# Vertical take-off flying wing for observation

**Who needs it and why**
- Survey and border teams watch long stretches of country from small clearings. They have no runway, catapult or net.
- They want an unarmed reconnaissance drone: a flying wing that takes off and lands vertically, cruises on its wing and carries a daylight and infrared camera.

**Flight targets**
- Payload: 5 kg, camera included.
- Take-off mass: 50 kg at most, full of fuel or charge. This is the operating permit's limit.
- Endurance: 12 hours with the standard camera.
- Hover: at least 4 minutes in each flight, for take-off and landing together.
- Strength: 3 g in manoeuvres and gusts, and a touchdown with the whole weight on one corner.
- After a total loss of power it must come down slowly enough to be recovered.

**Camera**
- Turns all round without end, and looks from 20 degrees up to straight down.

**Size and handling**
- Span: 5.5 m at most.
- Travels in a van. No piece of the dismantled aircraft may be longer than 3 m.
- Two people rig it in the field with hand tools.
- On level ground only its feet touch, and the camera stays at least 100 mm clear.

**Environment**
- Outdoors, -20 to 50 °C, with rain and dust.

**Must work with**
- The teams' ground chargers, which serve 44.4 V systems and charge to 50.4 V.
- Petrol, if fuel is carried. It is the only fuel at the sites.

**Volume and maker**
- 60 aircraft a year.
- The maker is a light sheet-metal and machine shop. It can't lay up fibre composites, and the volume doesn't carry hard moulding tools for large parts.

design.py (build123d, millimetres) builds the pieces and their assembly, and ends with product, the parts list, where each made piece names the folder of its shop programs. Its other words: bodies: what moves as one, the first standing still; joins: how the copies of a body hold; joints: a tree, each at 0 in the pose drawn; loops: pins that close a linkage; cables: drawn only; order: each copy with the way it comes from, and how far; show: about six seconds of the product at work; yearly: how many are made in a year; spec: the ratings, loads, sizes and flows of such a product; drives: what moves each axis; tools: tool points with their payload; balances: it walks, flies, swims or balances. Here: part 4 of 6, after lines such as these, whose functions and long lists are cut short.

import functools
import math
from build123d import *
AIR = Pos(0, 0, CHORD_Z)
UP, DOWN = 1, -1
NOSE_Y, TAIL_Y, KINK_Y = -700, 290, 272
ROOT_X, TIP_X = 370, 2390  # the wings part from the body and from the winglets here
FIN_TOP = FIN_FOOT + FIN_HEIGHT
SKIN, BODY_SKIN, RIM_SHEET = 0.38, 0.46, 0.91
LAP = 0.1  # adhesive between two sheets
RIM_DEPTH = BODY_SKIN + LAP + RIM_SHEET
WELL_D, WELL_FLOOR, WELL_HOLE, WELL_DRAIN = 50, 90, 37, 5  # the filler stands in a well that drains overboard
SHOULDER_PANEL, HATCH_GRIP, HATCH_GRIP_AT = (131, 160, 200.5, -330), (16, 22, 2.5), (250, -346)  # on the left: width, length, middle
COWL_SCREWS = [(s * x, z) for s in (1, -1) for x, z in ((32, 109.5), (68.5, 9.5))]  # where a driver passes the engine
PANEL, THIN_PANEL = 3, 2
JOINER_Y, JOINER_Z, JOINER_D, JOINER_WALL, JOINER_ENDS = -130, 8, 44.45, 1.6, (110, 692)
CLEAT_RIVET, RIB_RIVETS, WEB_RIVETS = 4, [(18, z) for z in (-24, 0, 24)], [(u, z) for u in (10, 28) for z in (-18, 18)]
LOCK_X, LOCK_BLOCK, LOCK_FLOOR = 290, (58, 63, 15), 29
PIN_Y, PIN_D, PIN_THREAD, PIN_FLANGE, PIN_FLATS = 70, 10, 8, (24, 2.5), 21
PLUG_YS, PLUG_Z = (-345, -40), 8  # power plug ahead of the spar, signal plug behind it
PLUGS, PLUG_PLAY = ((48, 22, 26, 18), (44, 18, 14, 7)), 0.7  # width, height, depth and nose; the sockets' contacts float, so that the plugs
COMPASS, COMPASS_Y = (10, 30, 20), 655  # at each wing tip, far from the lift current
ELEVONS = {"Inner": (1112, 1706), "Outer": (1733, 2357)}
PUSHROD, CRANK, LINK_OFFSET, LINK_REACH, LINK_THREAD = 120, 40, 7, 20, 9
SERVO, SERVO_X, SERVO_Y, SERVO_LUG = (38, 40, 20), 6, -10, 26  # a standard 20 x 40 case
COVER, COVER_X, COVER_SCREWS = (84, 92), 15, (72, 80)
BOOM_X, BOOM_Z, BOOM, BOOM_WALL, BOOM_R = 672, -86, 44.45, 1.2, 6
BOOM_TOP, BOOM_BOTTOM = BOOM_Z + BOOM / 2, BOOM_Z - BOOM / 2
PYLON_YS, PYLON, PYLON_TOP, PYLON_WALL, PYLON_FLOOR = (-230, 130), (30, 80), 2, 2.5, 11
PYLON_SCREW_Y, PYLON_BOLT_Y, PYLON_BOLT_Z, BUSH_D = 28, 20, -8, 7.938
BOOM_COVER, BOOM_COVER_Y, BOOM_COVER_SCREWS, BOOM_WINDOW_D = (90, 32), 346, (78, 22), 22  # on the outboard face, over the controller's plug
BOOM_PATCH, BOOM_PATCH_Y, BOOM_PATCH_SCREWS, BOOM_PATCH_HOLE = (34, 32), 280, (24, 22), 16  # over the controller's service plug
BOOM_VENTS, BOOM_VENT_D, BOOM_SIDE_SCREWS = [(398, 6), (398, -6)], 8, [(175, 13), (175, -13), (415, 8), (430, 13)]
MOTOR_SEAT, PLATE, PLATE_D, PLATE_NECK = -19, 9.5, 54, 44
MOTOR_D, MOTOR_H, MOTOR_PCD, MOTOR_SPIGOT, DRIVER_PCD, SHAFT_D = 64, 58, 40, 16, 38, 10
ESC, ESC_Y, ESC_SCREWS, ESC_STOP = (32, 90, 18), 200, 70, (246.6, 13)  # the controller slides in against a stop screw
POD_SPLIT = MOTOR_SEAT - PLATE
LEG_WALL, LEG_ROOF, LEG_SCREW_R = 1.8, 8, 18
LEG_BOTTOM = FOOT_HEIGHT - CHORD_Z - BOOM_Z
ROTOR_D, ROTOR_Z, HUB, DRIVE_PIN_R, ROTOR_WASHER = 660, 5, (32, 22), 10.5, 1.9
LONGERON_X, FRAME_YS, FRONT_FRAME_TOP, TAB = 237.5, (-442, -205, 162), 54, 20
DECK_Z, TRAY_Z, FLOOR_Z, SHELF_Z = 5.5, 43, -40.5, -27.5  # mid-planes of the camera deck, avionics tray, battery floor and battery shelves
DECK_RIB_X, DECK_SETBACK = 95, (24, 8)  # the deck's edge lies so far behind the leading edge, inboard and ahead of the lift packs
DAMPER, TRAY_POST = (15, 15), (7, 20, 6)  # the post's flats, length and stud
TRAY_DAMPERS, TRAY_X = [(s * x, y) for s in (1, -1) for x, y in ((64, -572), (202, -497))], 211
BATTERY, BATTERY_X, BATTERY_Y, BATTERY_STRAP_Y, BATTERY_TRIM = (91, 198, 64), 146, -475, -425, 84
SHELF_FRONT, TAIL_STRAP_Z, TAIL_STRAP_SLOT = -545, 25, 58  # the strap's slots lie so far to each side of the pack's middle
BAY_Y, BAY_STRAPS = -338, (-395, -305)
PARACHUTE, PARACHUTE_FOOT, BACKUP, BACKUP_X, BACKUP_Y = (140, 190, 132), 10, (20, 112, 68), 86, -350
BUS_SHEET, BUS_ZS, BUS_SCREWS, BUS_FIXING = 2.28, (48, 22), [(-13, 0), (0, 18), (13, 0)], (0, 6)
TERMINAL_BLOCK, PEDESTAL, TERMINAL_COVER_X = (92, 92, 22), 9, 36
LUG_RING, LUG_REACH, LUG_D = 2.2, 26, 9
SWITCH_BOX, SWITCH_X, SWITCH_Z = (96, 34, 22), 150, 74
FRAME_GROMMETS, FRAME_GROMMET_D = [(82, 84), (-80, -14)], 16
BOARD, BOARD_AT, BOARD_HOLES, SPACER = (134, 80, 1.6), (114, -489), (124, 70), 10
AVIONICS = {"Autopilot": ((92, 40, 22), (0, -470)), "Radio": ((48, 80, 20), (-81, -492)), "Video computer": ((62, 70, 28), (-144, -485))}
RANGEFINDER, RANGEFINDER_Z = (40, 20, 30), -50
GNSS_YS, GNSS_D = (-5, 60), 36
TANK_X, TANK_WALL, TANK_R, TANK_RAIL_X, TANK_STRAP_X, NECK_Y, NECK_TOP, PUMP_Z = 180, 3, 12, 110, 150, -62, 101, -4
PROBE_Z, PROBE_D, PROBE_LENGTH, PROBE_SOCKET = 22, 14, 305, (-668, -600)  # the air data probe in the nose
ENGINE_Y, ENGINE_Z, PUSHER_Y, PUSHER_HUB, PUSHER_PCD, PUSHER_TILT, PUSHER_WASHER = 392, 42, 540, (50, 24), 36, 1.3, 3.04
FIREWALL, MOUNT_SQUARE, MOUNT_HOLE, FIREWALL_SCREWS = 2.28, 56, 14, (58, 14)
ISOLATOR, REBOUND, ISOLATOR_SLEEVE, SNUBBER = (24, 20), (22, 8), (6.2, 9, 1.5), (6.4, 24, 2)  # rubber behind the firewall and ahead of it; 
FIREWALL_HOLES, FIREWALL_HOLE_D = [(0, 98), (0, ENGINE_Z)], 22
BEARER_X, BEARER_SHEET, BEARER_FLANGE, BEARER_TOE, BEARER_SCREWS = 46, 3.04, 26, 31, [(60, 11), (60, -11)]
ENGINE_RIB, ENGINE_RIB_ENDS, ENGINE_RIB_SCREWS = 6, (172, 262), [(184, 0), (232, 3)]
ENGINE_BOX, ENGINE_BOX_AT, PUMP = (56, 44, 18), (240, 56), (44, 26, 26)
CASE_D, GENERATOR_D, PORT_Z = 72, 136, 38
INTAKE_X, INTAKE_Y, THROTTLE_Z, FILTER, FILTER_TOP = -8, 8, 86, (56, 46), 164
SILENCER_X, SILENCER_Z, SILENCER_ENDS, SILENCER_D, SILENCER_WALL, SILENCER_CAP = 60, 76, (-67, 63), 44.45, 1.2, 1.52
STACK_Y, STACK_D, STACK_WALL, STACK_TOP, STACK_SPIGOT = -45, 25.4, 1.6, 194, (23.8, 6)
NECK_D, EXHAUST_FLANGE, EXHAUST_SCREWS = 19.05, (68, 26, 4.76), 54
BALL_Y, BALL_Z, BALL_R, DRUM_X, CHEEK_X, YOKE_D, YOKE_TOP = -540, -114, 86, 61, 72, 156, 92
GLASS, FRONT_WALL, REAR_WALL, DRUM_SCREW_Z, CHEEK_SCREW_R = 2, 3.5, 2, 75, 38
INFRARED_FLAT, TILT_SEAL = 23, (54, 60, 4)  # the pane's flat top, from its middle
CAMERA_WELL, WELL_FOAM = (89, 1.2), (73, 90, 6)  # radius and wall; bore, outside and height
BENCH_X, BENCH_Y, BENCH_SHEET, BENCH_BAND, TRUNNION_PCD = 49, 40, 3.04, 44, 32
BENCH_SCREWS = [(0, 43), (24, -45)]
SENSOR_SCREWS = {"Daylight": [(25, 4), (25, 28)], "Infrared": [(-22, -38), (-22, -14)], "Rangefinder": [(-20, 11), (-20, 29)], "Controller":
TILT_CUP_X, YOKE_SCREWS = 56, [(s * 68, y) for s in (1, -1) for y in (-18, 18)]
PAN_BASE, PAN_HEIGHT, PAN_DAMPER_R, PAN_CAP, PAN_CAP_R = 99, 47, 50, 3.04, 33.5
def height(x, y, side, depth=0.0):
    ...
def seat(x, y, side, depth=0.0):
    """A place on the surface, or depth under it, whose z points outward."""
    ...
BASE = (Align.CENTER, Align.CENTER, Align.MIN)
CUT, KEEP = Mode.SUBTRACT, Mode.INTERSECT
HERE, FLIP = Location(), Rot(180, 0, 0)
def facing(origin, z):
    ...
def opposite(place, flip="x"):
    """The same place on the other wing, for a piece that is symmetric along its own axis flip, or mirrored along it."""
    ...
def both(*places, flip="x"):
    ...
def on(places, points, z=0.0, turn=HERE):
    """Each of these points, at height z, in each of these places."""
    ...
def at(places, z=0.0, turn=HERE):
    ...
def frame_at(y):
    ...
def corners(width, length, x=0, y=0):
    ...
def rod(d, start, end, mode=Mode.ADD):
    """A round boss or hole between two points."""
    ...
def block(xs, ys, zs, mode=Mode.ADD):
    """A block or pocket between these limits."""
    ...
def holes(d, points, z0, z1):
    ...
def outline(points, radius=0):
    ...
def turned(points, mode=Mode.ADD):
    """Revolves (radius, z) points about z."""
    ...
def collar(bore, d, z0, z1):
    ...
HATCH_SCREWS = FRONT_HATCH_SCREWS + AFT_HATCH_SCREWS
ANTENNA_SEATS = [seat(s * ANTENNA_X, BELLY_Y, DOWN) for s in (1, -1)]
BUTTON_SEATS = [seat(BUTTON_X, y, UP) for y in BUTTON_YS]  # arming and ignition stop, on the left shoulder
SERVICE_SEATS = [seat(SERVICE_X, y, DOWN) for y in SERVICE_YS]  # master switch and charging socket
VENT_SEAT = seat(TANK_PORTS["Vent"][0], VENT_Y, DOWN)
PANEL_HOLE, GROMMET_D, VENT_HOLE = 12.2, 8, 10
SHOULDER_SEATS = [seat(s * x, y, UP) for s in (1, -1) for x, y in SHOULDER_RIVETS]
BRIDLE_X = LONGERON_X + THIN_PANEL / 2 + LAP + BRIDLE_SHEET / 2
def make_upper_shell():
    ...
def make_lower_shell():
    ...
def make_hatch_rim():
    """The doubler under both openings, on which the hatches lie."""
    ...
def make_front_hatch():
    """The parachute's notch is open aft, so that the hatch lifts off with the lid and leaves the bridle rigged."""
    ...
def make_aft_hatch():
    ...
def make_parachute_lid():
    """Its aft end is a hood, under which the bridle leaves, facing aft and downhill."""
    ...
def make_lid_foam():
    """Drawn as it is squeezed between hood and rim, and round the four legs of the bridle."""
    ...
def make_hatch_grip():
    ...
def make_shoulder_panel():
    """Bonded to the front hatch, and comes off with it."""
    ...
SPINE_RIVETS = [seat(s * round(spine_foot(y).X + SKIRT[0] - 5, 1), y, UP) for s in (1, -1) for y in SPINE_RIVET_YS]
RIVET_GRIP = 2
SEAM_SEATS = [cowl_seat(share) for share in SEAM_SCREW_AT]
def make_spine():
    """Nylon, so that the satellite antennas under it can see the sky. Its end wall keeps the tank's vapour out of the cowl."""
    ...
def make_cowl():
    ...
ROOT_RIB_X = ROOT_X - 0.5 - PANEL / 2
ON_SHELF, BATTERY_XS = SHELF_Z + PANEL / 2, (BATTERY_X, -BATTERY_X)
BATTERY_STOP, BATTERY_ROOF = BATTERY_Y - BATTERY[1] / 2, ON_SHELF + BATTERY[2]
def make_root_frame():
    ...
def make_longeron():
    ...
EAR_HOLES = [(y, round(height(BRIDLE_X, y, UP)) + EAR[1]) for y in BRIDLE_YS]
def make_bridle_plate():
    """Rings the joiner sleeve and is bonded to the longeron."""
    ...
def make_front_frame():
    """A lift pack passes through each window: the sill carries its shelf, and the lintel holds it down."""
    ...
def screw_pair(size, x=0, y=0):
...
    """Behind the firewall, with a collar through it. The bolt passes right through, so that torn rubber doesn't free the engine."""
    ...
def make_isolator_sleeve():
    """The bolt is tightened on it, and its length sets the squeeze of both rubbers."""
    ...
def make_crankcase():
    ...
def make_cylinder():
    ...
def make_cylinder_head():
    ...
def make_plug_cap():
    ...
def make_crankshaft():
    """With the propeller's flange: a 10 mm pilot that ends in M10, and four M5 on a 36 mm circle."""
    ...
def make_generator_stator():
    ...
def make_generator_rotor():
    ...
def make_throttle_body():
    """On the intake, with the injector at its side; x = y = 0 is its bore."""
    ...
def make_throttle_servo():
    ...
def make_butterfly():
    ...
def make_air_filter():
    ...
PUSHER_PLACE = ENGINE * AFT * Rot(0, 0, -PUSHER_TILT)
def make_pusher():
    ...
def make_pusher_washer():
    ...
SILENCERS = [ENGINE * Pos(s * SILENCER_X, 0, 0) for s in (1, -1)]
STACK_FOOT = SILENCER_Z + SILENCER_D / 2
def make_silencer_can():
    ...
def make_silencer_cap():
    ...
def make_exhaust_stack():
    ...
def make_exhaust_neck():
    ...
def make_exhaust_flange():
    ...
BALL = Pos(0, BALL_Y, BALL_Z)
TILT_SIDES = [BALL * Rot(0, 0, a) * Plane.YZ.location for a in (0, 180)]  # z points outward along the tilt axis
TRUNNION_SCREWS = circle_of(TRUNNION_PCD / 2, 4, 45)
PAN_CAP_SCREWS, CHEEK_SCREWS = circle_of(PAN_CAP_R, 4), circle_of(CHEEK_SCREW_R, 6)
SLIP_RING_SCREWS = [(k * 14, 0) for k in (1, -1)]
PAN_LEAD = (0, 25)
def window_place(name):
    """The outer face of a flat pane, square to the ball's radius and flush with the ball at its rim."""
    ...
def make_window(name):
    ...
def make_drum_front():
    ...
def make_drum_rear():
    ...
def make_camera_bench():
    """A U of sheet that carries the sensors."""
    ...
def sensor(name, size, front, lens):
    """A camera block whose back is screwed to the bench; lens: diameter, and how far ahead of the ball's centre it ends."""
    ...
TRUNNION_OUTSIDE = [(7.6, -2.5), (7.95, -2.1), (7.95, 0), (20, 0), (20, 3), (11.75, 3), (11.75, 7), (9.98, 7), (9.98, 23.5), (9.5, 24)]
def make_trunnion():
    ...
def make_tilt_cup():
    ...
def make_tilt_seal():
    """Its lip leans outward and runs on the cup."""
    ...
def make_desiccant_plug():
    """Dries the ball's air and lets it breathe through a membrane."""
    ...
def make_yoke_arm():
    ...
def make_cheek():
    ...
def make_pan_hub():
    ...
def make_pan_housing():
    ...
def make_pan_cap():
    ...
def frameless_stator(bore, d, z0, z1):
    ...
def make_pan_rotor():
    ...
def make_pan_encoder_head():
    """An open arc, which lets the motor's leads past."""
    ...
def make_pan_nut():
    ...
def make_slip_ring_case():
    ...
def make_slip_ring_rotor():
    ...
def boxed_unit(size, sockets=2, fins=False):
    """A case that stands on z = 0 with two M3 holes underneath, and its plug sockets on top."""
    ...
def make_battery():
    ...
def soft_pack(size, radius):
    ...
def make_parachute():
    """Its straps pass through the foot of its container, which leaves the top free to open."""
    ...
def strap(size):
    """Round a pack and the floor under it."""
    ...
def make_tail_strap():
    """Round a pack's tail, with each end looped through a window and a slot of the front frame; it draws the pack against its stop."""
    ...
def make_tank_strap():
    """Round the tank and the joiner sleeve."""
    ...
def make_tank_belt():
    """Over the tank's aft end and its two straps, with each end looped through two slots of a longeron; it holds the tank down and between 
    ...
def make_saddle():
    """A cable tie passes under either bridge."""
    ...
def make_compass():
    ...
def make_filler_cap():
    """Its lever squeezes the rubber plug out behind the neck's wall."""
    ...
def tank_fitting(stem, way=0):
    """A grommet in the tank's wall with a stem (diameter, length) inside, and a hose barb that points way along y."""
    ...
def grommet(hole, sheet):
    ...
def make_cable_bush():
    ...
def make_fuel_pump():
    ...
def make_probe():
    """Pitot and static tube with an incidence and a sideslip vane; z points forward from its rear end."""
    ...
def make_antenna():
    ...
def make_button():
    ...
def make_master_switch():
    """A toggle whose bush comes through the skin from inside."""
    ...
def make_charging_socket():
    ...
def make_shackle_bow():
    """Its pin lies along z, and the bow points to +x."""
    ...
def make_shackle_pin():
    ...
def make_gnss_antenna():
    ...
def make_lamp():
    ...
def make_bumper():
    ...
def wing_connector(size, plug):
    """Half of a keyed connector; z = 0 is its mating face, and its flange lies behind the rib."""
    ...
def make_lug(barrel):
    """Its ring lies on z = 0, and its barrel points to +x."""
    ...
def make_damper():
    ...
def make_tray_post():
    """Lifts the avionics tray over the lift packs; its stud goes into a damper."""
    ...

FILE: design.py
def make_spacer():
    with BuildPart() as part:
        with BuildSketch():
            RegularPolygon(2.75, 6, major_radius=False)
            Circle(1.5, mode=CUT)
        extrude(amount=SPACER)
    return part.part


def make_servo_case():
    with BuildPart() as part:
        block((SERVO_X, SERVO_X + SERVO[0]), (SERVO_Y - SERVO[1] / 2, SERVO_Y + SERVO[1] / 2), (-SERVO[2] / 2, SERVO[2] / 2))
        fillet(part.edges().filter_by(Axis.X), 2)
        block((SERVO_X + 3, SERVO_X + SERVO[0] - 3), (SERVO_Y - SERVO_LUG - 5, SERVO_Y + SERVO_LUG + 5), (-1.5, 1.5))
        rod(14, (SERVO_X, 0, 0), (3.2, 0, 0))
        rod(6.1, (3.2, 0, 0), (16, 0, 0), CUT)
        holes(3.4, SERVO_SCREWS, -2, 2)
    return part.part


def make_servo_output():
    """The 25-tooth output shaft with its clamped arm."""
    with BuildPart() as part:
        with BuildSketch(Plane.YZ):
            Circle(7)
            add(outline([(-6, 0), (-4, -CRANK), (4, -CRANK), (6, 0)]))
            with Locations((0, -CRANK)):
                Circle(4)
                Circle(1.5, mode=CUT)
        extrude(amount=2, both=True)
        rod(6, (2, 0, 0), (15.8, 0, 0))
    return part.part


def make_ball_stud():
    """The ball's centre is the origin; its M3 stud points to -z."""
    with BuildPart() as part:
        Sphere(3)
        rod(2.6, (0, 0, 0), (0, 0, -4))
        with BuildSketch(Plane.XY.offset(2 - LINK_OFFSET)):
            RegularPolygon(2.75, 6, major_radius=False)
        extrude(amount=1.6)
        rod(3, (0, 0, 2 - LINK_OFFSET), (0, 0, -7 - LINK_OFFSET))
    return part.part


def make_ball_link():
    """Its M3 shank points to +x."""
    with BuildPart() as part:
        Cylinder(5, 4)
        rod(5.6, (4, 0, 0), (LINK_REACH, 0, 0))
        Sphere(3.05, mode=CUT)
        rod(3, (LINK_REACH - LINK_THREAD - 2, 0, 0), (LINK_REACH, 0, 0), CUT)
    return part.part


SOCKET_HEADS = {3: (5.5, 2.5), 4: (7, 3), 5: (8.5, 4), 6: (10, 5)}  # ISO 4762: head, key
BUTTON_HEADS = {3: (5.7, 1.65, 2), 4: (7.6, 2.2, 2.5)}  # ISO 7380: head, height, key
LOCK_NUTS = {3: (5.5, 2.4, 4), 4: (7, 3.2, 5), 5: (8, 4.7, 6.2)}  # ISO 10511: flats, hexagon, height
THIN_NUTS = {3: (5.5, 1.5), 12: (18, 6)}  # ISO 4035: flats, height
CLINCH_NUTS = {3: (4.2, 6.3, 3, 0.75), 5: (6.4, 8.7, 2, 0.9)}  # shank, body, height, the shank's length
BEARINGS = {6804: (20, 23.8, 32), 6805: (25, 28.8, 37)}  # bore, land, outside


def shank(d, length):
    return [(0, -length), (0.385 * d, -length), (d / 2, 0.12 * d - length), (d / 2, 0)]


def key_socket(key, top, depth):
    with BuildSketch(Plane.XY.offset(top)) as socket:
        RegularPolygon(key / 2, 6, major_radius=False)
    extrude(socket.sketch, -depth, mode=CUT)


@functools.cache
def cap_screw(d, length):
    head, key = SOCKET_HEADS[d]
    with BuildPart() as part:
        turned(shank(d, length) + [(head / 2, 0), (head / 2, 0.9 * d), (0.45 * head, d), (0, d)])
        key_socket(key, d, 0.55 * d)
    return part.part


@functools.cache
def button_screw(d, length):
    head, high, key = BUTTON_HEADS[d]
    with BuildPart() as part:
        turned(shank(d, length) + [(head / 2, 0), (head / 2, 0.15 * high), (0.45 * head, 0.4 * high), (0.22 * head, high), (0, high)])
        key_socket(key, high, 0.6 * high)
    return part.part


@functools.cache
def tapping_screw(length):
    with BuildPart() as part:
        turned([(0, -length), (0.3, -length), (1.45, 2.3 - length), (1.45, 0), (2.75, 0), (2.75, 1.4), (1.8, 2.4), (0, 2.4)])
        with Locations((0, 0, 2.4)):
            Box(3, 0.7, 2.4, mode=CUT)
            Box(0.7, 3, 2.4, mode=CUT)
    return part.part


@functools.cache
def lock_nut(d):
    flats, hexagon, high = LOCK_NUTS[d]
    with BuildPart() as part:
        with BuildSketch():
            RegularPolygon(flats / 2, 6, major_radius=False)
        extrude(amount=hexagon)
        turned([(0, hexagon), (0.47 * flats, hexagon), (0.4 * flats, high), (0, high)])
        holes(d, [(0, 0)], 0, high)
    return part.part


def thin_nut(d):
    flats, high = THIN_NUTS[d]
    with BuildPart() as part:
        with BuildSketch():
            RegularPolygon(flats / 2, 6, major_radius=False)
        extrude(amount=high)
        turned([(d / 2, 0), (0.49 * flats, 0), (0.6 * flats, 0.2 * high), (0.6 * flats, 0.8 * high), (0.49 * flats, high), (d / 2, high)], KEEP)
    return part.part


def clinch_nut(d):
    shank_d, body, high, deep = CLINCH_NUTS[d]
    with BuildPart() as part:
        turned([(d / 2, -deep), (shank_d / 2, -deep), (shank_d / 2, 0), (body / 2, 0), (body / 2, high), (d / 2, high)])
    return part.part


WASHERS = {4: (4.3, 9, 0.8), 5: (5.3, 10, 1)}  # ISO 7089: bore, outside, thickness
SPRING_WASHER = (5.3, 10, 0.5)  # DIN 137, pressed flat


def washer(bore, d, thick):
    return collar(bore, d, 0, thick)


def rivet(d, grip):
    with BuildPart() as part:
        with BuildSketch(Plane.XZ):
            with BuildLine():
                Polyline((0.875 * d, 0), (d / 2, 0), (d / 2, -grip), (0.875 * d, -grip))
                RadiusArc((0.875 * d, -grip), (0, -grip - 0.6 * d), 0.94 * d)
                Line((0, -grip - 0.6 * d), (0, 0.6 * d))
                RadiusArc((0, 0.6 * d), (0.875 * d, 0), 0.94 * d)
            make_face()
        revolve(axis=Axis.Z)
    return part.part


def dowel(d, length):
    with BuildPart() as part:
        Cylinder(d / 2, length, align=BASE)
        chamfer(part.edges().filter_by(GeomType.CIRCLE), 0.3)
    return part.part


def set_screw(d, length):
    with BuildPart() as part:
        turned(shank(d, length) + [(0, 0)])
        key_socket(d / 2, 0, 0.6 * d)
    return part.part


def threaded_rod(d, length):
    with BuildPart() as part:
        turned(shank(d, length) + [(0, 0)])
    return part.part


def bearing_ring(number, inner):
    bore, land, outside = BEARINGS[number]
    return collar(bore, land, 0, 7) if inner else collar(land + 0.4, outside, 0, 7)

# ---------------------------------------------------------------- Assembly

WINGS = ("Left", "Right")
TURNED_OVER = both(HERE, flip="z")
FORWARD = Rot(90, 0, 0)  # turns a piece's z forward
ROD_LENGTH = PUSHROD - 2 * (LINK_REACH - LINK_THREAD)
ON_FLOOR, ON_DECK, ON_TRAY = FLOOR_Z + PANEL / 2, DECK_Z + PANEL / 2, TRAY_Z + THIN_PANEL / 2
MAIN_FRONT, MAIN_BACK = FRAME_YS[1] - PANEL / 2, FRAME_YS[1] + PANEL / 2
HORNS = [horn_place(which) for which in ELEVONS]
SERVOS = [servo_place(which) for which in ELEVONS]
COVERS = [cover_place(which) for which in ELEVONS]
LINK = Pos(-LINK_OFFSET, 0, -CRANK)
ROD_ENDS = [p * LINK * Plane((0, 0, 0), (0, way, 0), (-1, 0, 0)).location for places in zip(SERVOS, HORNS) for p, way in zip(places, (1, -1))]
INTAKE = ENGINE * Pos(INTAKE_X, INTAKE_Y, 0)
ENGINE_BOXES = both(Plane((BEARER_X - BEARER_SHEET, *ENGINE_BOX_AT), (0, -1, 0), (-1, 0, 0)).location)
SWITCH_BOXES = [Pos(s * SWITCH_X, MAIN_FRONT, SWITCH_Z) * FORWARD for s in (1, -1)]
RANGEFINDER_PLACE = Pos(0, MAIN_BACK, RANGEFINDER_Z) * AFT
PUMP_PLACE = Pos(0, BEARER_FRONT - PANEL, PUMP_Z) * FORWARD * Rot(0, 0, 180)
MOUNT_SEATS = on([frame_at(TAIL_Y + FIREWALL)], MOUNTS, 0, FLIP)  # z points aft
COMPASS_PLACE = Pos(RIBS[8][0] + THIN_PANEL / 2 + LAP + COMPASS[0] / 2, COMPASS_Y, 4)
PAN_TOP = PAN_BASE + PAN_HEIGHT
BOOM_SIDES = [pod * Plane((s * BOOM / 2, 0, 0), (0, 1, 0), (s, 0, 0)).location for pod, s in zip(PODS, OUTBOARD)]  # x runs along the boom and z outboard
LEG_SEAT = SOLE_FLOOR - LEG_ROOF
SOCKET_PLACES = [Plane((ROOT_X, y, PLUG_Z), (0, -1, 0), (-1, 0, 0)).location for y in PLUG_YS]
PLUG_PLACES = [Pos(ROOT_X, y, PLUG_Z) * Plane.YZ.location for y in PLUG_YS]
JOINER_PLACES = both(Pos(JOINER_ENDS[0], JOINER_Y, JOINER_Z) * Plane.YZ.location)
SPAR_SCREWS = both(*SPAR_SEATS[DOWN], *SPAR_SEATS[UP])
BATTERY_TRIMS = both(Plane((BATTERY_X, BATTERY_STOP, DECK_Z), (0, 0, 1), (0, 1, 0)).location, Plane((BATTERY_X, FRAME_YS[0], BATTERY_ROOF), (0, 1, 0), (0, 0, -1)).location)  # stop and lintel


def ribs_at(x):
    return both(Plane.YZ.offset(x).location, flip="z")


TERMINALS = frame_at(MAIN_FRONT - LAP) * Pos(0, TERMINAL_Z, 0)
BUS_BARS = [TERMINALS * place for place in BUS_PLACES]
LUGS = [bar * Pos(x, y, BUS_SHEET) * Rot(0, 0, angle) for bar in BUS_BARS for (x, y), angle in zip(BUS_SCREWS, (180, 0, 0))]  # plus: right wing, feed, left wing; minus: left wing, feed, right wing
BEARER_SEATS = [(s * x, z) for s in (1, -1) for x, z in BEARER_SCREWS]
ENGINE_RIB_SEATS = both(*[Pos(BEARER_X + ENGINE_RIB, y, z) * Plane.YZ.location for y, z in ENGINE_RIB_SCREWS])
SHACKLES = both(*[Plane((BRIDLE_X, y, z), (0, -10, height(BRIDLE_X, y - 10, UP) - height(BRIDLE_X, y, UP)), (1, 0, 0)).location for y, z in EAR_HOLES], flip="y")
SPINNERS = at(PODS, HUB_SEAT + HUB[1] + ROTOR_WASHER) + at([PUSHER_PLACE], PUSHER_SEAT + PUSHER_HUB[1] + PUSHER_WASHER)


def copies(piece, places):
    return [AIR * place * piece for place in places]


if __name__ == "__main__":
    assembly = Compound(children=[
        AIR * make_lower_shell(),  # Lower shell-1
        AIR * make_upper_shell(),  # Upper shell-1
        AIR * make_body_strap("Centre"),  # Centre body strap-1
        AIR * make_body_strap("Left"),  # Left body strap-1
        AIR * make_body_strap("Right"),  # Right body strap-1
        AIR * make_hatch_rim(),  # Hatch rim-1
        *copies(clinch_nut(3), [seat(x, y, UP, RIM_DEPTH + 0.03) * FLIP for x, y in HATCH_SCREWS]),  # Hatch nut
        AIR * make_front_hatch(),  # Front hatch-1
        AIR * make_aft_hatch(),  # Aft hatch-1
        *copies(button_screw(3, 6), [seat(x, y, UP) for x, y in HATCH_SCREWS]),  # Hatch screw
        AIR * make_parachute_lid(),  # Parachute lid-1
        AIR * make_lid_foam(),  # Lid foam-1
        AIR * make_shoulder_panel(),  # Shoulder panel-1
        AIR * seat(*HATCH_GRIP_AT, UP, -1 - 2 * LAP) * make_hatch_grip(),  # Hatch grip-1
        *copies(rivet(3, RIVET_GRIP), at(SHOULDER_SEATS, LAP)),  # Shoulder rivet
        *copies(make_saddle(), at(SHOULDER_SEATS, -BODY_SKIN - LAP, FLIP * Rot(0, 0, -90))),  # Harness saddle
        AIR * make_spine(),  # Spine-1
        *copies(rivet(3, RIVET_GRIP), at(SPINE_RIVETS, RIVET_GRIP - BODY_SKIN)),  # Spine rivet
        AIR * Pos(0, NECK_Y, WELL_FLOOR) * grommet(WELL_HOLE, THIN_PANEL),  # Filler grommet-1
        AIR * make_cowl(),  # Cowl-1
        *copies(tapping_screw(9.5), on([frame_at(TAIL_Y + FIREWALL)], COWL_SCREWS, 0, FLIP)),  # Cowl screw
        *copies(tapping_screw(6.5), SEAM_SEATS),  # Seam screw
        *copies(make_root_frame(), ribs_at(ROOT_RIB_X)),  # Root frame
        *copies(make_longeron(), ribs_at(LONGERON_X)),  # Longeron
        *copies(make_bridle_plate(), ribs_at(BRIDLE_X)),  # Bridle plate
        *copies(make_shackle_bow(), SHACKLES),  # Shackle bow
        *copies(make_shackle_pin(), SHACKLES),  # Shackle pin
        AIR * frame_at(FRAME_YS[0]) * make_front_frame(),  # Front frame-1
        AIR * frame_at(FRAME_YS[1]) * make_main_frame(),  # Main frame-1
        *copies(grommet(FRAME_GROMMET_D, PANEL), on([frame_at(MAIN_BACK)], FRAME_GROMMETS)),  # Frame grommet
        AIR * frame_at(FRAME_YS[2]) * make_rear_frame(),  # Rear frame-1
        *copies(grommet(CABLE_WAY_D, PANEL), on([frame_at(BEARER_FRONT)], CABLE_WAYS)),  # Rear grommet
        AIR * Pos(0, 0, DECK_Z) * make_camera_deck(),  # Camera deck-1
        *copies(make_deck_rib(), ribs_at(DECK_RIB_X)),  # Deck rib
        AIR * make_camera_well("Front"),  # Front well-1
        AIR * make_camera_well("Rear"),  # Rear well-1
        AIR * Pos(0, BALL_Y, ON_DECK) * collar(*WELL_FOAM[:2], 0, WELL_FOAM[2]),  # Well foam-1
        AIR * Pos(0, 0, FLOOR_Z) * make_battery_floor(),  # Battery floor-1
        *copies(make_battery_shelf(), both(Pos(0, 0, SHELF_Z), flip="z")),  # Battery shelf
        *copies(edge_trim(BATTERY_TRIM), BATTERY_TRIMS),  # Battery trim
        *copies(make_tank_rail(), ribs_at(TANK_RAIL_X)),  # Tank rail
        *copies(edge_trim(RAIL_LENGTH), on([RAIL_PLACE], [(s * TANK_RAIL_X, 0) for s in (1, -1)])),  # Rail trim
        AIR * Pos(0.5 - ROOT_X, JOINER_Y, JOINER_Z) * Plane.YZ.location * make_joiner_sleeve(),  # Joiner sleeve-1
        *copies(make_lock_block(), both(Pos(LOCK_X, JOINER_Y, JOINER_Z) * Plane.YZ.location)),  # Lock block
        *copies(cap_screw(6, 60), both(Pos(LOCK_X, JOINER_Y, JOINER_Z - LOCK_FLOOR) * FLIP)),  # Lock screw
        *copies(make_pin_bush(), both(facing((ROOT_X - 0.5, PIN_Y, 0), (-1, 0, 0)))),  # Pin bush
        *copies(wing_connector(PLUGS[0], False), both(SOCKET_PLACES[0])),  # Wing socket
        *copies(wing_connector(PLUGS[1], False), both(SOCKET_PLACES[1])),  # Signal socket

        AIR * Pos(0, 0, TRAY_Z) * make_avionics_tray(),  # Avionics tray-1
        *copies(make_tray_post(), on([HERE], TRAY_DAMPERS, ON_DECK)),  # Tray post
        *copies(make_damper(), on([HERE], TRAY_DAMPERS, ON_DECK + TRAY_POST[1])),  # Tray damper
        *copies(button_screw(4, 8), on([HERE], TRAY_DAMPERS, ON_DECK - PANEL, FLIP) + on([HERE], TRAY_DAMPERS, ON_TRAY)),  # Tray screw
        AIR * Pos(*BOARD_AT, ON_TRAY + SPACER) * make_power_board(),  # Power board-1
        *copies(make_spacer(), on([HERE], corners(*BOARD_HOLES, *BOARD_AT), ON_TRAY)),  # Board spacer
        *copies(button_screw(3, 6), [p for z, turn in ((ON_TRAY - THIN_PANEL, FLIP), (ON_TRAY + SPACER + BOARD[2], HERE)) for p in on([HERE], corners(*BOARD_HOLES, *BOARD_AT), z, turn)]),  # Board screw
        AIR * Pos(*AVIONICS["Autopilot"][1], ON_TRAY) * boxed_unit(AVIONICS["Autopilot"][0], 7),  # Autopilot-1
        AIR * Pos(*AVIONICS["Radio"][1], ON_TRAY) * boxed_unit(AVIONICS["Radio"][0], 4, True),  # Radio-1
        AIR * Pos(*AVIONICS["Video computer"][1], ON_TRAY) * boxed_unit(AVIONICS["Video computer"][0], 3, True),  # Video computer-1
        *copies(button_screw(3, 8), on([HERE], [p for size, place in AVIONICS.values() for p in screw_pair(size, *place)], ON_TRAY - THIN_PANEL, FLIP)),  # Avionics screw
        AIR * make_probe_socket(),  # Probe socket-1
        *copies(tapping_screw(9.5), on([HERE], SOCKET_SCREWS, ON_DECK - PANEL, FLIP)),  # Socket screw
        AIR * Pos(0, PROBE_SOCKET[1] - 3, PROBE_Z) * FORWARD * make_probe(),  # Air data probe-1
        AIR * Pos(0, PROBE_SOCKET[1] - 10, PROBE_Z + PROBE_D) * tapping_screw(13),  # Probe screw-1
        *copies(make_battery(), both(Pos(BATTERY_X, BATTERY_Y, ON_SHELF))),  # Lift battery
        *copies(strap(BATTERY), both(Pos(BATTERY_X, BATTERY_STRAP_Y, ON_SHELF))),  # Battery strap
        *copies(make_tail_strap(), both(Pos(BATTERY_X, 0, TAIL_STRAP_Z))),  # Tail strap
        AIR * Pos(BACKUP_X, BACKUP_Y, ON_FLOOR) * soft_pack(BACKUP, 3),  # Backup battery-1
        AIR * Pos(BACKUP_X, BACKUP_Y, ON_FLOOR) * strap(BACKUP),  # Backup strap-1
        AIR * Pos(0, BAY_Y, ON_FLOOR) * make_parachute(),  # Parachute-1
        *copies(strap((*PARACHUTE[:2], PARACHUTE_FOOT)), [Pos(0, y, ON_FLOOR) for y in BAY_STRAPS]),  # Parachute strap
        AIR * TERMINALS * make_terminal_block(),  # Terminal block-1
        *copies(make_bus_bar(), at(BUS_BARS, BUS_SHEET / 2)),  # Bus bar
        *copies(tapping_screw(9.5), on(BUS_BARS, [BUS_FIXING], BUS_SHEET)),  # Bus bar screw
        *copies(make_lug(LUG_D), LUGS[1::3]),  # Feed lug
        *copies(make_lug(LUG_D - 1), [LUGS[k] for k in (0, 2, 3, 5)]),  # Cable lug
        *copies(washer(*SPRING_WASHER), at(LUGS, LUG_RING)),  # Terminal washer
        *copies(cap_screw(5, 10), at(LUGS, LUG_RING + SPRING_WASHER[2])),  # Terminal screw
        *copies(clinch_nut(5), at(LUGS, -BUS_SHEET, FLIP)),  # Terminal nut
        AIR * TERMINALS * Pos(0, 0, TERMINAL_BLOCK[2] + THIN_PANEL / 2) * make_terminal_cover(),  # Terminal cover-1
        *copies(tapping_screw(9.5), on([TERMINALS], TERMINAL_COVER_SCREWS, TERMINAL_BLOCK[2] + THIN_PANEL)),  # Terminal cover screw
        AIR * SWITCH_BOXES[0] * boxed_unit(SWITCH_BOX, 2),  # Main switch-1
        AIR * SWITCH_BOXES[1] * boxed_unit(SWITCH_BOX, 2),  # Main fuse-1
        *copies(button_screw(3, 8), on([frame_at(MAIN_BACK)], MAIN_FRAME_SCREWS, 0, FLIP)),  # Switch screw
        AIR * RANGEFINDER_PLACE * boxed_unit((RANGEFINDER[0], RANGEFINDER[2], RANGEFINDER[1]), 0),  # Landing rangefinder-1
        *copies(button_screw(3, 8), on([frame_at(MAIN_FRONT)], screw_pair(RANGEFINDER, 0, RANGEFINDER_Z))),  # Rangefinder screw
        *copies(make_antenna(), ANTENNA_SEATS),  # Link antenna
        AIR * BUTTON_SEATS[0] * make_button(),  # Arming switch-1
        AIR * BUTTON_SEATS[1] * make_button(),  # Ignition stop switch-1
        AIR * SERVICE_SEATS[0] * make_master_switch(),  # Master switch-1
        AIR * SERVICE_SEATS[1] * make_charging_socket(),  # Charging socket-1
        *copies(thin_nut(12), at(ANTENNA_SEATS + BUTTON_SEATS + SERVICE_SEATS[1:], -BODY_SKIN, FLIP) + SERVICE_SEATS[:1]),  # Panel nut
        *copies(make_gnss_antenna(), [seat(0, y, UP, -LAP) for y in GNSS_YS]),  # Satellite antenna
        AIR * make_tank(),  # Fuel tank-1
        *copies(make_tank_strap(), both(Pos(TANK_STRAP_X, 0, 0))),  # Tank strap
        AIR * BELT_PLACE * make_tank_belt(),  # Tank belt-1
        AIR * Pos(0, NECK_Y, NECK_TOP) * make_filler_cap(),  # Filler cap-1
        AIR * TANK_SEATS["Outlet"] * tank_fitting((4.2, 18), 1),  # Tank outlet-1
        AIR * TANK_SEATS["Vent"] * tank_fitting((10, 14), -1),  # Vent valve-1
        AIR * TANK_SEATS["Level"] * tank_fitting((6, 100)),  # Fuel level sensor-1
        AIR * VENT_SEAT * FLIP * grommet(VENT_HOLE, BODY_SKIN),  # Vent grommet-1
        AIR * PUMP_PLACE * make_fuel_pump(),  # Fuel pump-1
        *copies(button_screw(3, 8), on([PUMP_PLACE], screw_pair(PUMP), -PANEL, FLIP)),  # Pump screw

        AIR * make_left_bearer(),  # Left bearer-1
        AIR * make_right_bearer(),  # Right bearer-1
        *copies(grommet(BEARER_HOLE[2], BEARER_SHEET), both(Pos(BEARER_X - BEARER_SHEET, *BEARER_HOLE[:2]) * Plane.YZ.location)),  # Bearer grommet
        *copies(make_engine_rib(), ribs_at(BEARER_X + ENGINE_RIB / 2)),  # Engine rib
        *copies(washer(*WASHERS[4]), ENGINE_RIB_SEATS),  # Engine rib washer
        *copies(cap_screw(4, 16), at(ENGINE_RIB_SEATS, WASHERS[4][2])),  # Engine rib screw
        *copies(lock_nut(4), at(ENGINE_RIB_SEATS, -ENGINE_RIB - BEARER_SHEET, FLIP)),  # Engine rib nut
        *copies(washer(*WASHERS[4]), on([frame_at(BEARER_FRONT - PANEL)], BEARER_SEATS)),  # Bearer washer
        *copies(cap_screw(4, 14), on([frame_at(BEARER_FRONT - PANEL)], BEARER_SEATS, WASHERS[4][2])),  # Bearer screw
        *copies(lock_nut(4), on([frame_at(BEARER_FRONT + BEARER_SHEET)], BEARER_SEATS, 0, FLIP)),  # Bearer nut
        AIR * frame_at(TAIL_Y + FIREWALL / 2) * make_firewall(),  # Firewall-1
        *copies(button_screw(4, 12), on([frame_at(TAIL_Y + FIREWALL)], FIREWALL_SEATS, 0, FLIP)),  # Firewall screw
        *copies(lock_nut(4), on([frame_at(TAIL_Y - BEARER_SHEET)], FIREWALL_SEATS)),  # Firewall nut
        *copies(grommet(FIREWALL_HOLE_D, FIREWALL), on([frame_at(TAIL_Y + FIREWALL)], FIREWALL_HOLES)),  # Firewall grommet
        AIR * ENGINE_BOXES[0] * boxed_unit(ENGINE_BOX, 3),  # Engine controller-1
        AIR * ENGINE_BOXES[1] * boxed_unit(ENGINE_BOX, 2, True),  # Generator regulator-1
        *copies(button_screw(3, 8), on(ENGINE_BOXES, screw_pair(ENGINE_BOX), -BEARER_SHEET, FLIP)),  # Controller screw
        *copies(make_isolator(), MOUNT_SEATS),  # Engine isolator
        *copies(make_isolator_sleeve(), MOUNT_SEATS),  # Isolator sleeve
        *copies(collar(ISOLATOR_SLEEVE[1], REBOUND[0], 0, REBOUND[1]), at(MOUNT_SEATS, -MOUNT_GRIP, FLIP)),  # Rebound bush
        *copies(washer(*SNUBBER), at(MOUNT_SEATS, -MOUNT_GRIP - REBOUND[1], FLIP)),  # Snubbing washer
        *copies(cap_screw(6, 45), at(MOUNT_SEATS, -MOUNT_GRIP - REBOUND[1] - SNUBBER[2], FLIP)),  # Isolator screw
        AIR * ENGINE * make_crankcase(),  # Crankcase-1
        *copies(make_cylinder(), both(ENGINE, flip="y")),  # Cylinder
        *copies(make_cylinder_head(), both(ENGINE, flip="y")),  # Cylinder head
        *copies(make_plug_cap(), both(ENGINE, flip="y")),  # Spark plug cap
        *copies(collar(17, 35, 0, 10), [ENGINE * AFT * Pos(0, 0, y) for y in (-50, 68)]),  # Main bearing
        AIR * PUSHER_PLACE * make_crankshaft(),  # Crankshaft-1
        AIR * ENGINE * AFT * make_generator_stator(),  # Generator stator-1
        AIR * PUSHER_PLACE * make_generator_rotor(),  # Generator rotor-1
        AIR * INTAKE * make_throttle_body(),  # Throttle body-1
        AIR * INTAKE * make_throttle_servo(),  # Throttle servo-1
        AIR * INTAKE * make_butterfly(),  # Throttle butterfly-1
        *copies(cap_screw(4, 12), on([ENGINE], INTAKE_SCREWS, PORT_Z + 7)),  # Intake screw
        AIR * INTAKE * Pos(0, 0, FILTER_TOP - FILTER[1]) * make_air_filter(),  # Air filter-1
        *copies(make_silencer_can(), at(SILENCERS, SILENCER_Z)),  # Silencer can
        *copies(make_silencer_cap(), on(SILENCERS, [(0, SILENCER_ENDS[0] + SILENCER_CAP / 2), (0, SILENCER_ENDS[1] - SILENCER_CAP / 2)], SILENCER_Z, AFT)),  # Silencer cap
        *copies(make_exhaust_stack(), on(SILENCERS, [(0, STACK_Y)], STACK_FOOT)),  # Exhaust stack
        *copies(make_exhaust_neck(), at(SILENCERS, PORT_Z + 0.5)),  # Exhaust neck
        *copies(make_exhaust_flange(), at(SILENCERS, PORT_Z + EXHAUST_FLANGE[2] / 2)),  # Exhaust flange
        *copies(cap_screw(4, 12), on(SILENCERS, [(k * EXHAUST_SCREWS / 2, 0) for k in (1, -1)], PORT_Z + EXHAUST_FLANGE[2])),  # Exhaust screw
        AIR * PUSHER_PLACE * Pos(0, 0, PUSHER_Y - ENGINE_Y) * FLIP * make_pusher(),  # Pusher propeller-1
        AIR * PUSHER_PLACE * Pos(0, 0, PUSHER_SEAT + PUSHER_HUB[1] + PUSHER_WASHER / 2) * make_pusher_washer(),  # Pusher washer-1
        *copies(cap_screw(5, 35), on([PUSHER_PLACE], PUSHER_SCREWS, PUSHER_SEAT + PUSHER_HUB[1] + PUSHER_WASHER)),  # Pusher screw

        AIR * make_left_upper_skin(),  # Left upper skin-1

        AIR * make_left_lower_skin(),  # Left lower skin-1
        AIR * make_right_upper_skin(),  # Right upper skin-1
        AIR * make_right_lower_skin(),  # Right lower skin-1
        *copies(make_nose_strap(), both(NOSE_STRAP.location, flip="y")),  # Nose strap
        AIR * make_edge_tape("Left"),  # Left edge tape-1
        AIR * make_edge_tape("Right"),  # Right edge tape-1
        *copies(make_main_spar(), both(SPAR_PLACE, flip="z")),  # Main spar
        *copies(tapping_screw(6.5), SPAR_SCREWS),  # Spar screw
        *copies(make_stringer("Long"), both(*STRINGER_PLACES["Long"])),  # Long stringer
        *copies(make_stringer("Short"), both(*STRINGER_PLACES["Short"])),  # Short stringer
        *copies(make_rear_spar(), both(REAR_SPAR.location, flip="z")),  # Rear spar
        *copies(make_rib(1), ribs_at(RIBS[1][0])),  # Rib 1
        *copies(make_rib(2), ribs_at(RIBS[2][0])),  # Rib 2
        *copies(make_rib(3), ribs_at(RIBS[3][0])),  # Rib 3
        *copies(make_rib(4), ribs_at(RIBS[4][0])),  # Rib 4
        *copies(make_rib(5), ribs_at(RIBS[5][0])),  # Rib 5
        *copies(make_rib(6), ribs_at(RIBS[6][0])),  # Rib 6
        *copies(make_rib(7), ribs_at(RIBS[7][0])),  # Rib 7
        *copies(make_rib(8), ribs_at(RIBS[8][0])),  # Rib 8
        *copies(make_nose_rib(2), ribs_at(RIBS[2][0])),  # Nose rib 2
        *copies(make_nose_rib(3), ribs_at(RIBS[3][0])),  # Nose rib 3
        *copies(make_nose_rib(4), ribs_at(RIBS[4][0])),  # Nose rib 4
        *copies(make_nose_rib(5), ribs_at(RIBS[5][0])),  # Nose rib 5
        *copies(make_nose_rib(6), ribs_at(RIBS[6][0])),  # Nose rib 6
        *copies(make_nose_rib(7), ribs_at(RIBS[7][0])),  # Nose rib 7
        *copies(make_wing_joiner(), JOINER_PLACES),  # Wing joiner
        *copies(make_joiner_nose(), JOINER_PLACES),  # Joiner nose
        *copies(make_spar_cleat(), both(CLEAT_PLACE, flip="z")),  # Spar cleat
        *copies(rivet(CLEAT_RIVET, WEB_GRIP), both(*WEB_RIVET_SEATS)),  # Web rivet
        *copies(rivet(CLEAT_RIVET, RIB_GRIP), both(*RIB_RIVET_SEATS)),  # Rib rivet
        *copies(make_joiner_block(), both(Pos(BOOM_X, JOINER_Y, JOINER_Z), flip="z")),  # Joiner block
        *copies(make_nose_block(), both(Pos(BOOM_X, JOINER_Y, JOINER_Z), flip="z")),  # Nose block
        *copies(make_incidence_pin(), both(PIN_PLACE)),  # Incidence pin
        *copies(make_pin_nut(), both(PIN_PLACE * FLIP)),  # Pin nut
        *copies(make_compass(), both(COMPASS_PLACE)),  # Compass
        *copies(wing_connector(PLUGS[0], True), both(PLUG_PLACES[0])),  # Wing plug
        *copies(wing_connector(PLUGS[1], True), both(PLUG_PLACES[1])),  # Signal plug
        *copies(make_pylon(), both(*[Pos(BOOM_X, y, BOOM_TOP) for y in PYLON_YS])),  # Pylon
        *copies(make_pylon_spacer(), both(*[facing((BOOM_X - PYLON_SPACER / 2, y + k * PYLON_BOLT_Y, PYLON_BOLT_Z), (1, 0, 0)) for y in PYLON_YS for k in (1, -1)])),  # Pylon spacer
        *copies(cap_screw(4, 45), both(*[facing((BOOM_X + PYLON[0] / 2 + PANEL, y + k * PYLON_BOLT_Y, PYLON_BOLT_Z), (1, 0, 0)) for y in PYLON_YS for k in (1, -1)])),  # Pylon bolt
        *copies(lock_nut(4), both(*[facing((BOOM_X - PYLON[0] / 2 - PANEL, y + k * PYLON_BOLT_Y, PYLON_BOLT_Z), (-1, 0, 0)) for y in PYLON_YS for k in (1, -1)])),  # Pylon nut
        *copies(make_boom_socket(), both(Pos(BOOM_X, PYLON_YS[0], BOOM_TOP))),  # Boom socket

        *copies(make_elevon_skin("Inner", "A"), TURNED_OVER),  # Inner elevon skin A
        *copies(make_elevon_skin("Inner", "B"), TURNED_OVER),  # Inner elevon skin B
        *copies(make_elevon_skin("Outer", "A"), TURNED_OVER),  # Outer elevon skin A
        *copies(make_elevon_skin("Outer", "B"), TURNED_OVER),  # Outer elevon skin B
        AIR * make_horn_rib("Inner", "Left"),  # Left inner horn rib-1
        AIR * make_horn_rib("Outer", "Left"),  # Left outer horn rib-1
        AIR * make_horn_rib("Inner", "Right"),  # Right inner horn rib-1
        AIR * make_horn_rib("Outer", "Right"),  # Right outer horn rib-1
        *copies(make_middle_rib("Inner"), TURNED_OVER),  # Inner middle rib
        *copies(make_middle_rib("Outer"), TURNED_OVER),  # Outer middle rib
        *copies(make_end_rib("Inner"), TURNED_OVER),  # Inner end rib
        *copies(make_end_rib("Outer"), TURNED_OVER),  # Outer end rib
        *copies(make_elevon_liner("Inner", 1), TURNED_OVER),  # Inner elevon liner 1
        *copies(make_elevon_liner("Inner", 2), TURNED_OVER),  # Inner elevon liner 2
        *copies(make_elevon_liner("Outer", 1), TURNED_OVER),  # Outer elevon liner 1
        *copies(make_elevon_liner("Outer", 2), TURNED_OVER),  # Outer elevon liner 2
        *copies(make_hinge_bracket(), both(*[hinge_place(x) for which in ELEVONS for x in hinge_xs(which)])),  # Hinge bracket
        *copies(make_hinge_wire(), both(hinge_place(WIRE_START) * Plane.YZ.location)),  # Hinge wire
        AIR * SERVOS[0] * make_servo_cradle("Inner", "Left"),  # Left inner cradle-1
        AIR * SERVOS[1] * make_servo_cradle("Outer", "Left"),  # Left outer cradle-1
        AIR * opposite(SERVOS[0]) * make_servo_cradle("Inner", "Right"),  # Right inner cradle-1
        AIR * opposite(SERVOS[1]) * make_servo_cradle("Outer", "Right"),  # Right outer cradle-1
        *copies(tapping_screw(9.5), both(*CRADLE_SEATS)),  # Cradle screw
        *copies(make_servo_case(), both(*SERVOS, flip="z")),  # Servo case
        *copies(make_servo_output(), both(*SERVOS, flip="y")),  # Servo output
        *copies(tapping_screw(9.5), both(*on(SERVOS, SERVO_SCREWS, -1.5, FLIP))),  # Servo screw
        *copies(make_servo_cover(), both(*at(COVERS, BODY_SKIN / 2), flip="z")),  # Servo cover
        *copies(tapping_screw(9.5), both(*on(COVERS, corners(*COVER_SCREWS), 0, FLIP))),  # Cover screw
        *copies(make_ball_stud(), both(*[p * LINK * Rot(0, -90, 0) for places in zip(SERVOS, HORNS) for p in places])),  # Ball stud
        *copies(make_ball_link(), both(*ROD_ENDS, flip="y")),  # Ball link
        *copies(thin_nut(3), both(*[p * Plane.YZ.offset(LINK_REACH).location for p in ROD_ENDS])),  # Pushrod nut
        *copies(threaded_rod(3, ROD_LENGTH), both(*[p * LINK * Pos(0, LINK_REACH - LINK_THREAD, 0) * FORWARD for p in SERVOS])),  # Pushrod
        *copies(lock_nut(3), both(*[p * Pos(2, 0, -CRANK) * Plane.YZ.location for places in zip(SERVOS, HORNS) for p in places])),  # Stud nut

        AIR * make_elbow("Left", "nose"),  # Left elbow nose-1
        AIR * make_elbow("Left", "tail"),  # Left elbow tail-1
        AIR * make_elbow("Right", "nose"),  # Right elbow nose-1
        AIR * make_elbow("Right", "tail"),  # Right elbow tail-1
        *copies(tapping_screw(9.5), both(*TIP_SCREWS)),  # Winglet screw
        *copies(make_fin_skin("A"), FINS),  # Winglet skin A
        *copies(make_fin_skin("B"), FINS),  # Winglet skin B
        *copies(make_fin_spar(), [p * FIN_SPAR for p in FINS]),  # Winglet spar
        *copies(make_fin_strap("Lower"), FINS),  # Lower winglet strap
        *copies(make_fin_strap("Upper"), FINS),  # Upper winglet strap
        *copies(make_bumper(), both(*BUMPER_SEATS)),  # Winglet bumper
        *copies(make_fin_cap(), FINS),  # Winglet cap
        *copies(make_lamp(), [p * Pos(FIN_TOP, LAMP_Y, 0) * Plane.YZ.location for p in FINS]),  # Navigation lamp

        AIR * Pos(BOOM_X, 0, BOOM_Z) * make_boom(1),  # Left boom-1
        AIR * Pos(-BOOM_X, 0, BOOM_Z) * make_boom(-1),  # Right boom-1
        *copies(make_boom_cover(), on(BOOM_SIDES, [(BOOM_COVER_Y, 0)], BODY_SKIN / 2)),  # Boom cover
        *copies(tapping_screw(6.5), on(BOOM_SIDES, corners(*BOOM_COVER_SCREWS, BOOM_COVER_Y), BODY_SKIN)),  # Boom cover screw
        *copies(make_boom_patch(), on(BOOM_SIDES, [(BOOM_PATCH_Y, 0)], BODY_SKIN / 2)),  # Boom patch
        *copies(tapping_screw(6.5), on(BOOM_SIDES, corners(*BOOM_PATCH_SCREWS, BOOM_PATCH_Y), BODY_SKIN)),  # Boom patch screw
        *copies(tapping_screw(4.5), [side * Pos(y, s * z, 0) for side, s in zip(BOOM_SIDES, OUTBOARD) for y, z in BOOM_SIDE_SCREWS]),  # Boom side screw
        *copies(tapping_screw(13), on(BOOM_SIDES, STOP_SCREWS)),  # Controller stop screw
        *copies(make_boom_bush(), both(*[Pos(BOOM_X, y, BOOM_BOTTOM + BOOM_WALL) for y in BOOM_SCREW_YS])),  # Boom bush
        *copies(cap_screw(5, 55), both(*[Pos(BOOM_X, y, BOOM_BOTTOM) * FLIP for y in BOOM_SCREW_YS])),  # Boom screw
        *copies(make_boom_plug(), both(Pos(BOOM_X, PYLON_YS[0], BOOM_TOP))),  # Boom plug
        *copies(make_motor_controller(), on(PODS, [(0, ESC_Y)], BOOM / 2 - BOOM_WALL)),  # Motor controller
        *copies(button_screw(3, 6), on(PODS, [(0, ESC_Y + k * ESC_SCREWS / 2) for k in (1, -1)], BOOM / 2)),  # Motor controller screw
        *copies(make_motor_plate(), PODS),  # Motor plate
        *copies(rivet(*PLUG_RIVET), on(PODS, PLUG_RIVETS, -BOOM / 2, FLIP)),  # Plate rivet
        *copies(make_motor_stator(), at(PODS, MOTOR_SEAT)),  # Lift motor stator
        *copies(make_motor_winding(), at(PODS, MOTOR_SEAT)),  # Lift motor winding
        *copies(collar(SHAFT_D, 22, 0, 6), [p * Pos(0, 0, MOTOR_SEAT + z) for p in PODS for z in (2, 44)]),  # Lift motor bearing
        *copies(make_motor_bell(), at(PODS, MOTOR_SEAT)),  # Lift motor bell
        *copies(cap_screw(4, 16), on(PODS, MOTOR_SCREWS, POD_SPLIT, FLIP)),  # Motor screw
        *copies(make_pod(), PODS),  # Pod
        *copies(tapping_screw(9.5), [pod * place for pod in PODS for place in POD_SEATS]),  # Pod screw
        *copies(make_pod_sole(), PODS),  # Pod sole
        *copies(make_leg(), PODS),  # Leg
        *copies(washer(*WASHERS[5]), on(PODS, LEG_SCREWS, LEG_SEAT, FLIP)),  # Leg washer
        *copies(cap_screw(5, 35), on(PODS, LEG_SCREWS, LEG_SEAT - WASHERS[5][2], FLIP)),  # Leg screw
        *copies(make_foot(), at(PODS, LEG_BOTTOM)),  # Foot
        *copies(make_rotor_driver(), at(PODS, DRIVER_SEAT)),  # Rotor driver
        *copies(cap_screw(3, 8), on(PODS, DRIVER_SCREWS, DRIVER_SEAT + 4)),  # Driver screw
        *copies(dowel(3, 10), on(PODS, DRIVE_PINS, HUB_SEAT - 4)),  # Drive pin
        *copies(make_right_hand_rotor(), at(PODS[::3], ROTOR_Z - BOOM_Z)),  # Anticlockwise rotor
        *copies(make_left_hand_rotor(), at(PODS[1:3], ROTOR_Z - BOOM_Z)),  # Clockwise rotor
        *copies(make_rotor_washer(), at(PODS, HUB_SEAT + HUB[1] + ROTOR_WASHER / 2)),  # Rotor washer
        *copies(make_spinner_nut(), SPINNERS),  # Spinner nut
        *copies(set_screw(4, 6), on(SPINNERS, [(0, SHAFT_D / 2 + 6)], SPINNER_LOCK_Z, AFT)),  # Spinner lock screw

        *copies(make_damper(), on([BALL], PAN_DAMPERS, PAN_BASE + 4)),  # Camera damper
        *copies(button_screw(4, 10), on([BALL], PAN_DAMPERS, PAN_BASE, FLIP)),  # Housing screw
        *copies(button_screw(4, 8), on([BALL], PAN_DAMPERS, ON_DECK - BALL_Z)),  # Deck screw
        AIR * BALL * Pos(0, 0, PAN_BASE) * make_pan_housing(),  # Pan housing-1
        *copies(bearing_ring(6805, False), [BALL * Pos(0, 0, PAN_BASE + z) for z in (0, 15)]),  # Pan bearing outer
        *copies(bearing_ring(6805, True), [BALL * Pos(0, 0, PAN_BASE + z) for z in (0, 15)]),  # Pan bearing inner
        AIR * BALL * Pos(0, 0, YOKE_TOP) * make_pan_hub(),  # Pan hub-1
        AIR * BALL * Pos(0, 0, PAN_BASE + 22) * frameless_stator(42.4, 60, 2, 12),  # Pan motor stator-1
        AIR * BALL * Pos(0, 0, PAN_BASE + 22) * make_pan_rotor(),  # Pan motor rotor-1
        AIR * BALL * Pos(0, 0, PAN_BASE + 34) * make_pan_encoder_head(),  # Pan encoder head-1
        AIR * BALL * Pos(0, 0, PAN_BASE + 34) * collar(25.06, 39, 0, 4),  # Pan encoder ring-1
        AIR * BALL * Pos(0, 0, PAN_BASE + 38) * make_pan_nut(),  # Pan nut-1
        AIR * BALL * Pos(0, 0, PAN_TOP + PAN_CAP / 2) * make_pan_cap(),  # Pan cap-1
        *copies(cap_screw(3, 8), on([BALL], PAN_CAP_SCREWS, PAN_TOP + PAN_CAP)),  # Pan cap screw
        AIR * BALL * Pos(*PAN_LEAD, PAN_TOP) * grommet(GROMMET_D, PAN_CAP),  # Pan grommet-1
        AIR * BALL * Pos(0, 0, PAN_TOP + PAN_CAP) * make_slip_ring_case(),  # Slip ring case-1
        AIR * BALL * Pos(0, 0, PAN_TOP + PAN_CAP) * make_slip_ring_rotor(),  # Slip ring rotor-1
        *copies(button_screw(3, 5), on([BALL], SLIP_RING_SCREWS, PAN_TOP + PAN_CAP + 2)),  # Slip ring screw
        *copies(make_yoke_arm(), both(BALL, flip="y")),  # Yoke arm
        *copies(tapping_screw(9.5), on([BALL], YOKE_SCREWS, YOKE_TOP + 3)),  # Yoke screw
        *copies(make_cheek(), both(BALL, flip="y")),  # Cheek
        *copies(tapping_screw(9.5), on(TILT_SIDES, CHEEK_SCREWS, CHEEK_X + 2.5)),  # Cheek screw
        *copies(make_tilt_cup(), at(TILT_SIDES, TILT_CUP_X)),  # Tilt cup
        *copies(bearing_ring(6804, False), at(TILT_SIDES, TILT_CUP_X)),  # Tilt bearing outer
        *copies(bearing_ring(6804, True), at(TILT_SIDES, TILT_CUP_X)),  # Tilt bearing inner
        AIR * TILT_SIDES[0] * Pos(0, 0, TILT_CUP_X + 9) * frameless_stator(37, 50, 0, 8),  # Tilt motor stator-1
        AIR * TILT_SIDES[0] * Pos(0, 0, TILT_CUP_X + 9) * collar(20.06, 36.2, 0.5, 8),  # Tilt motor rotor-1
        AIR * TILT_SIDES[1] * Pos(0, 0, TILT_CUP_X + 9) * collar(33, 50, 0, 4),  # Tilt encoder head-1
        AIR * TILT_SIDES[1] * Pos(0, 0, TILT_CUP_X + 9) * collar(20.06, 32, 0.5, 4.5),  # Tilt encoder ring-1
        *copies(make_trunnion(), at(TILT_SIDES, BENCH_X)),  # Trunnion
        *copies(cap_screw(3, 6), on(TILT_SIDES, TRUNNION_SCREWS, BENCH_X + 3)),  # Trunnion screw
        AIR * TILT_SIDES[1] * Pos(0, 0, BENCH_X) * make_cable_bush(),  # Cable bush-1
        AIR * TILT_SIDES[0] * Pos(0, 0, BENCH_X + TRUNNION_OUTSIDE[-1][1]) * make_desiccant_plug(),  # Desiccant plug-1
        *copies(make_tilt_seal(), at(TILT_SIDES, DRUM_X - TILT_SEAL[2])),  # Tilt seal
        AIR * BALL * make_camera_bench(),  # Camera bench-1
        AIR * BALL * sensor("Daylight", (35, 42), -30, (38, 54)),  # Daylight camera-1
        AIR * BALL * sensor("Infrared", (44, 44), -10, (42, 50)),  # Infrared camera-1
        AIR * BALL * sensor("Rangefinder", (22, 30), -52, (16, 58)),  # Camera rangefinder-1
        AIR * BALL * sensor("Controller", (36, 28), 28, None),  # Gimbal controller-1
        *copies(button_screw(3, 8), on([BALL * frame_at(BENCH_Y + BENCH_SHEET)], [p for pair in SENSOR_SCREWS.values() for p in pair], 0, FLIP)),  # Sensor screw
        AIR * BALL * make_drum_front(),  # Drum front-1
        AIR * BALL * make_drum_rear(),  # Drum rear-1
        *copies(cap_screw(3, 8), on([BALL * frame_at(BENCH_Y + BENCH_SHEET + 5)], BENCH_SCREWS, 0, FLIP)),  # Bench screw
        *copies(tapping_screw(9.5), on([BALL * frame_at(3)], [(0, k * DRUM_SCREW_Z) for k in (1, -1)], 0, FLIP)),  # Drum screw
        AIR * BALL * window_place("Daylight") * make_window("Daylight"),  # Daylight window-1
        AIR * BALL * window_place("Infrared") * make_window("Infrared"),  # Infrared window-1
        AIR * BALL * window_place("Spotter") * make_window("Spotter"),  # Spotter window-1
        AIR * BALL * window_place("Rangefinder") * make_window("Rangefinder"),  # Rangefinder window-1
    ])
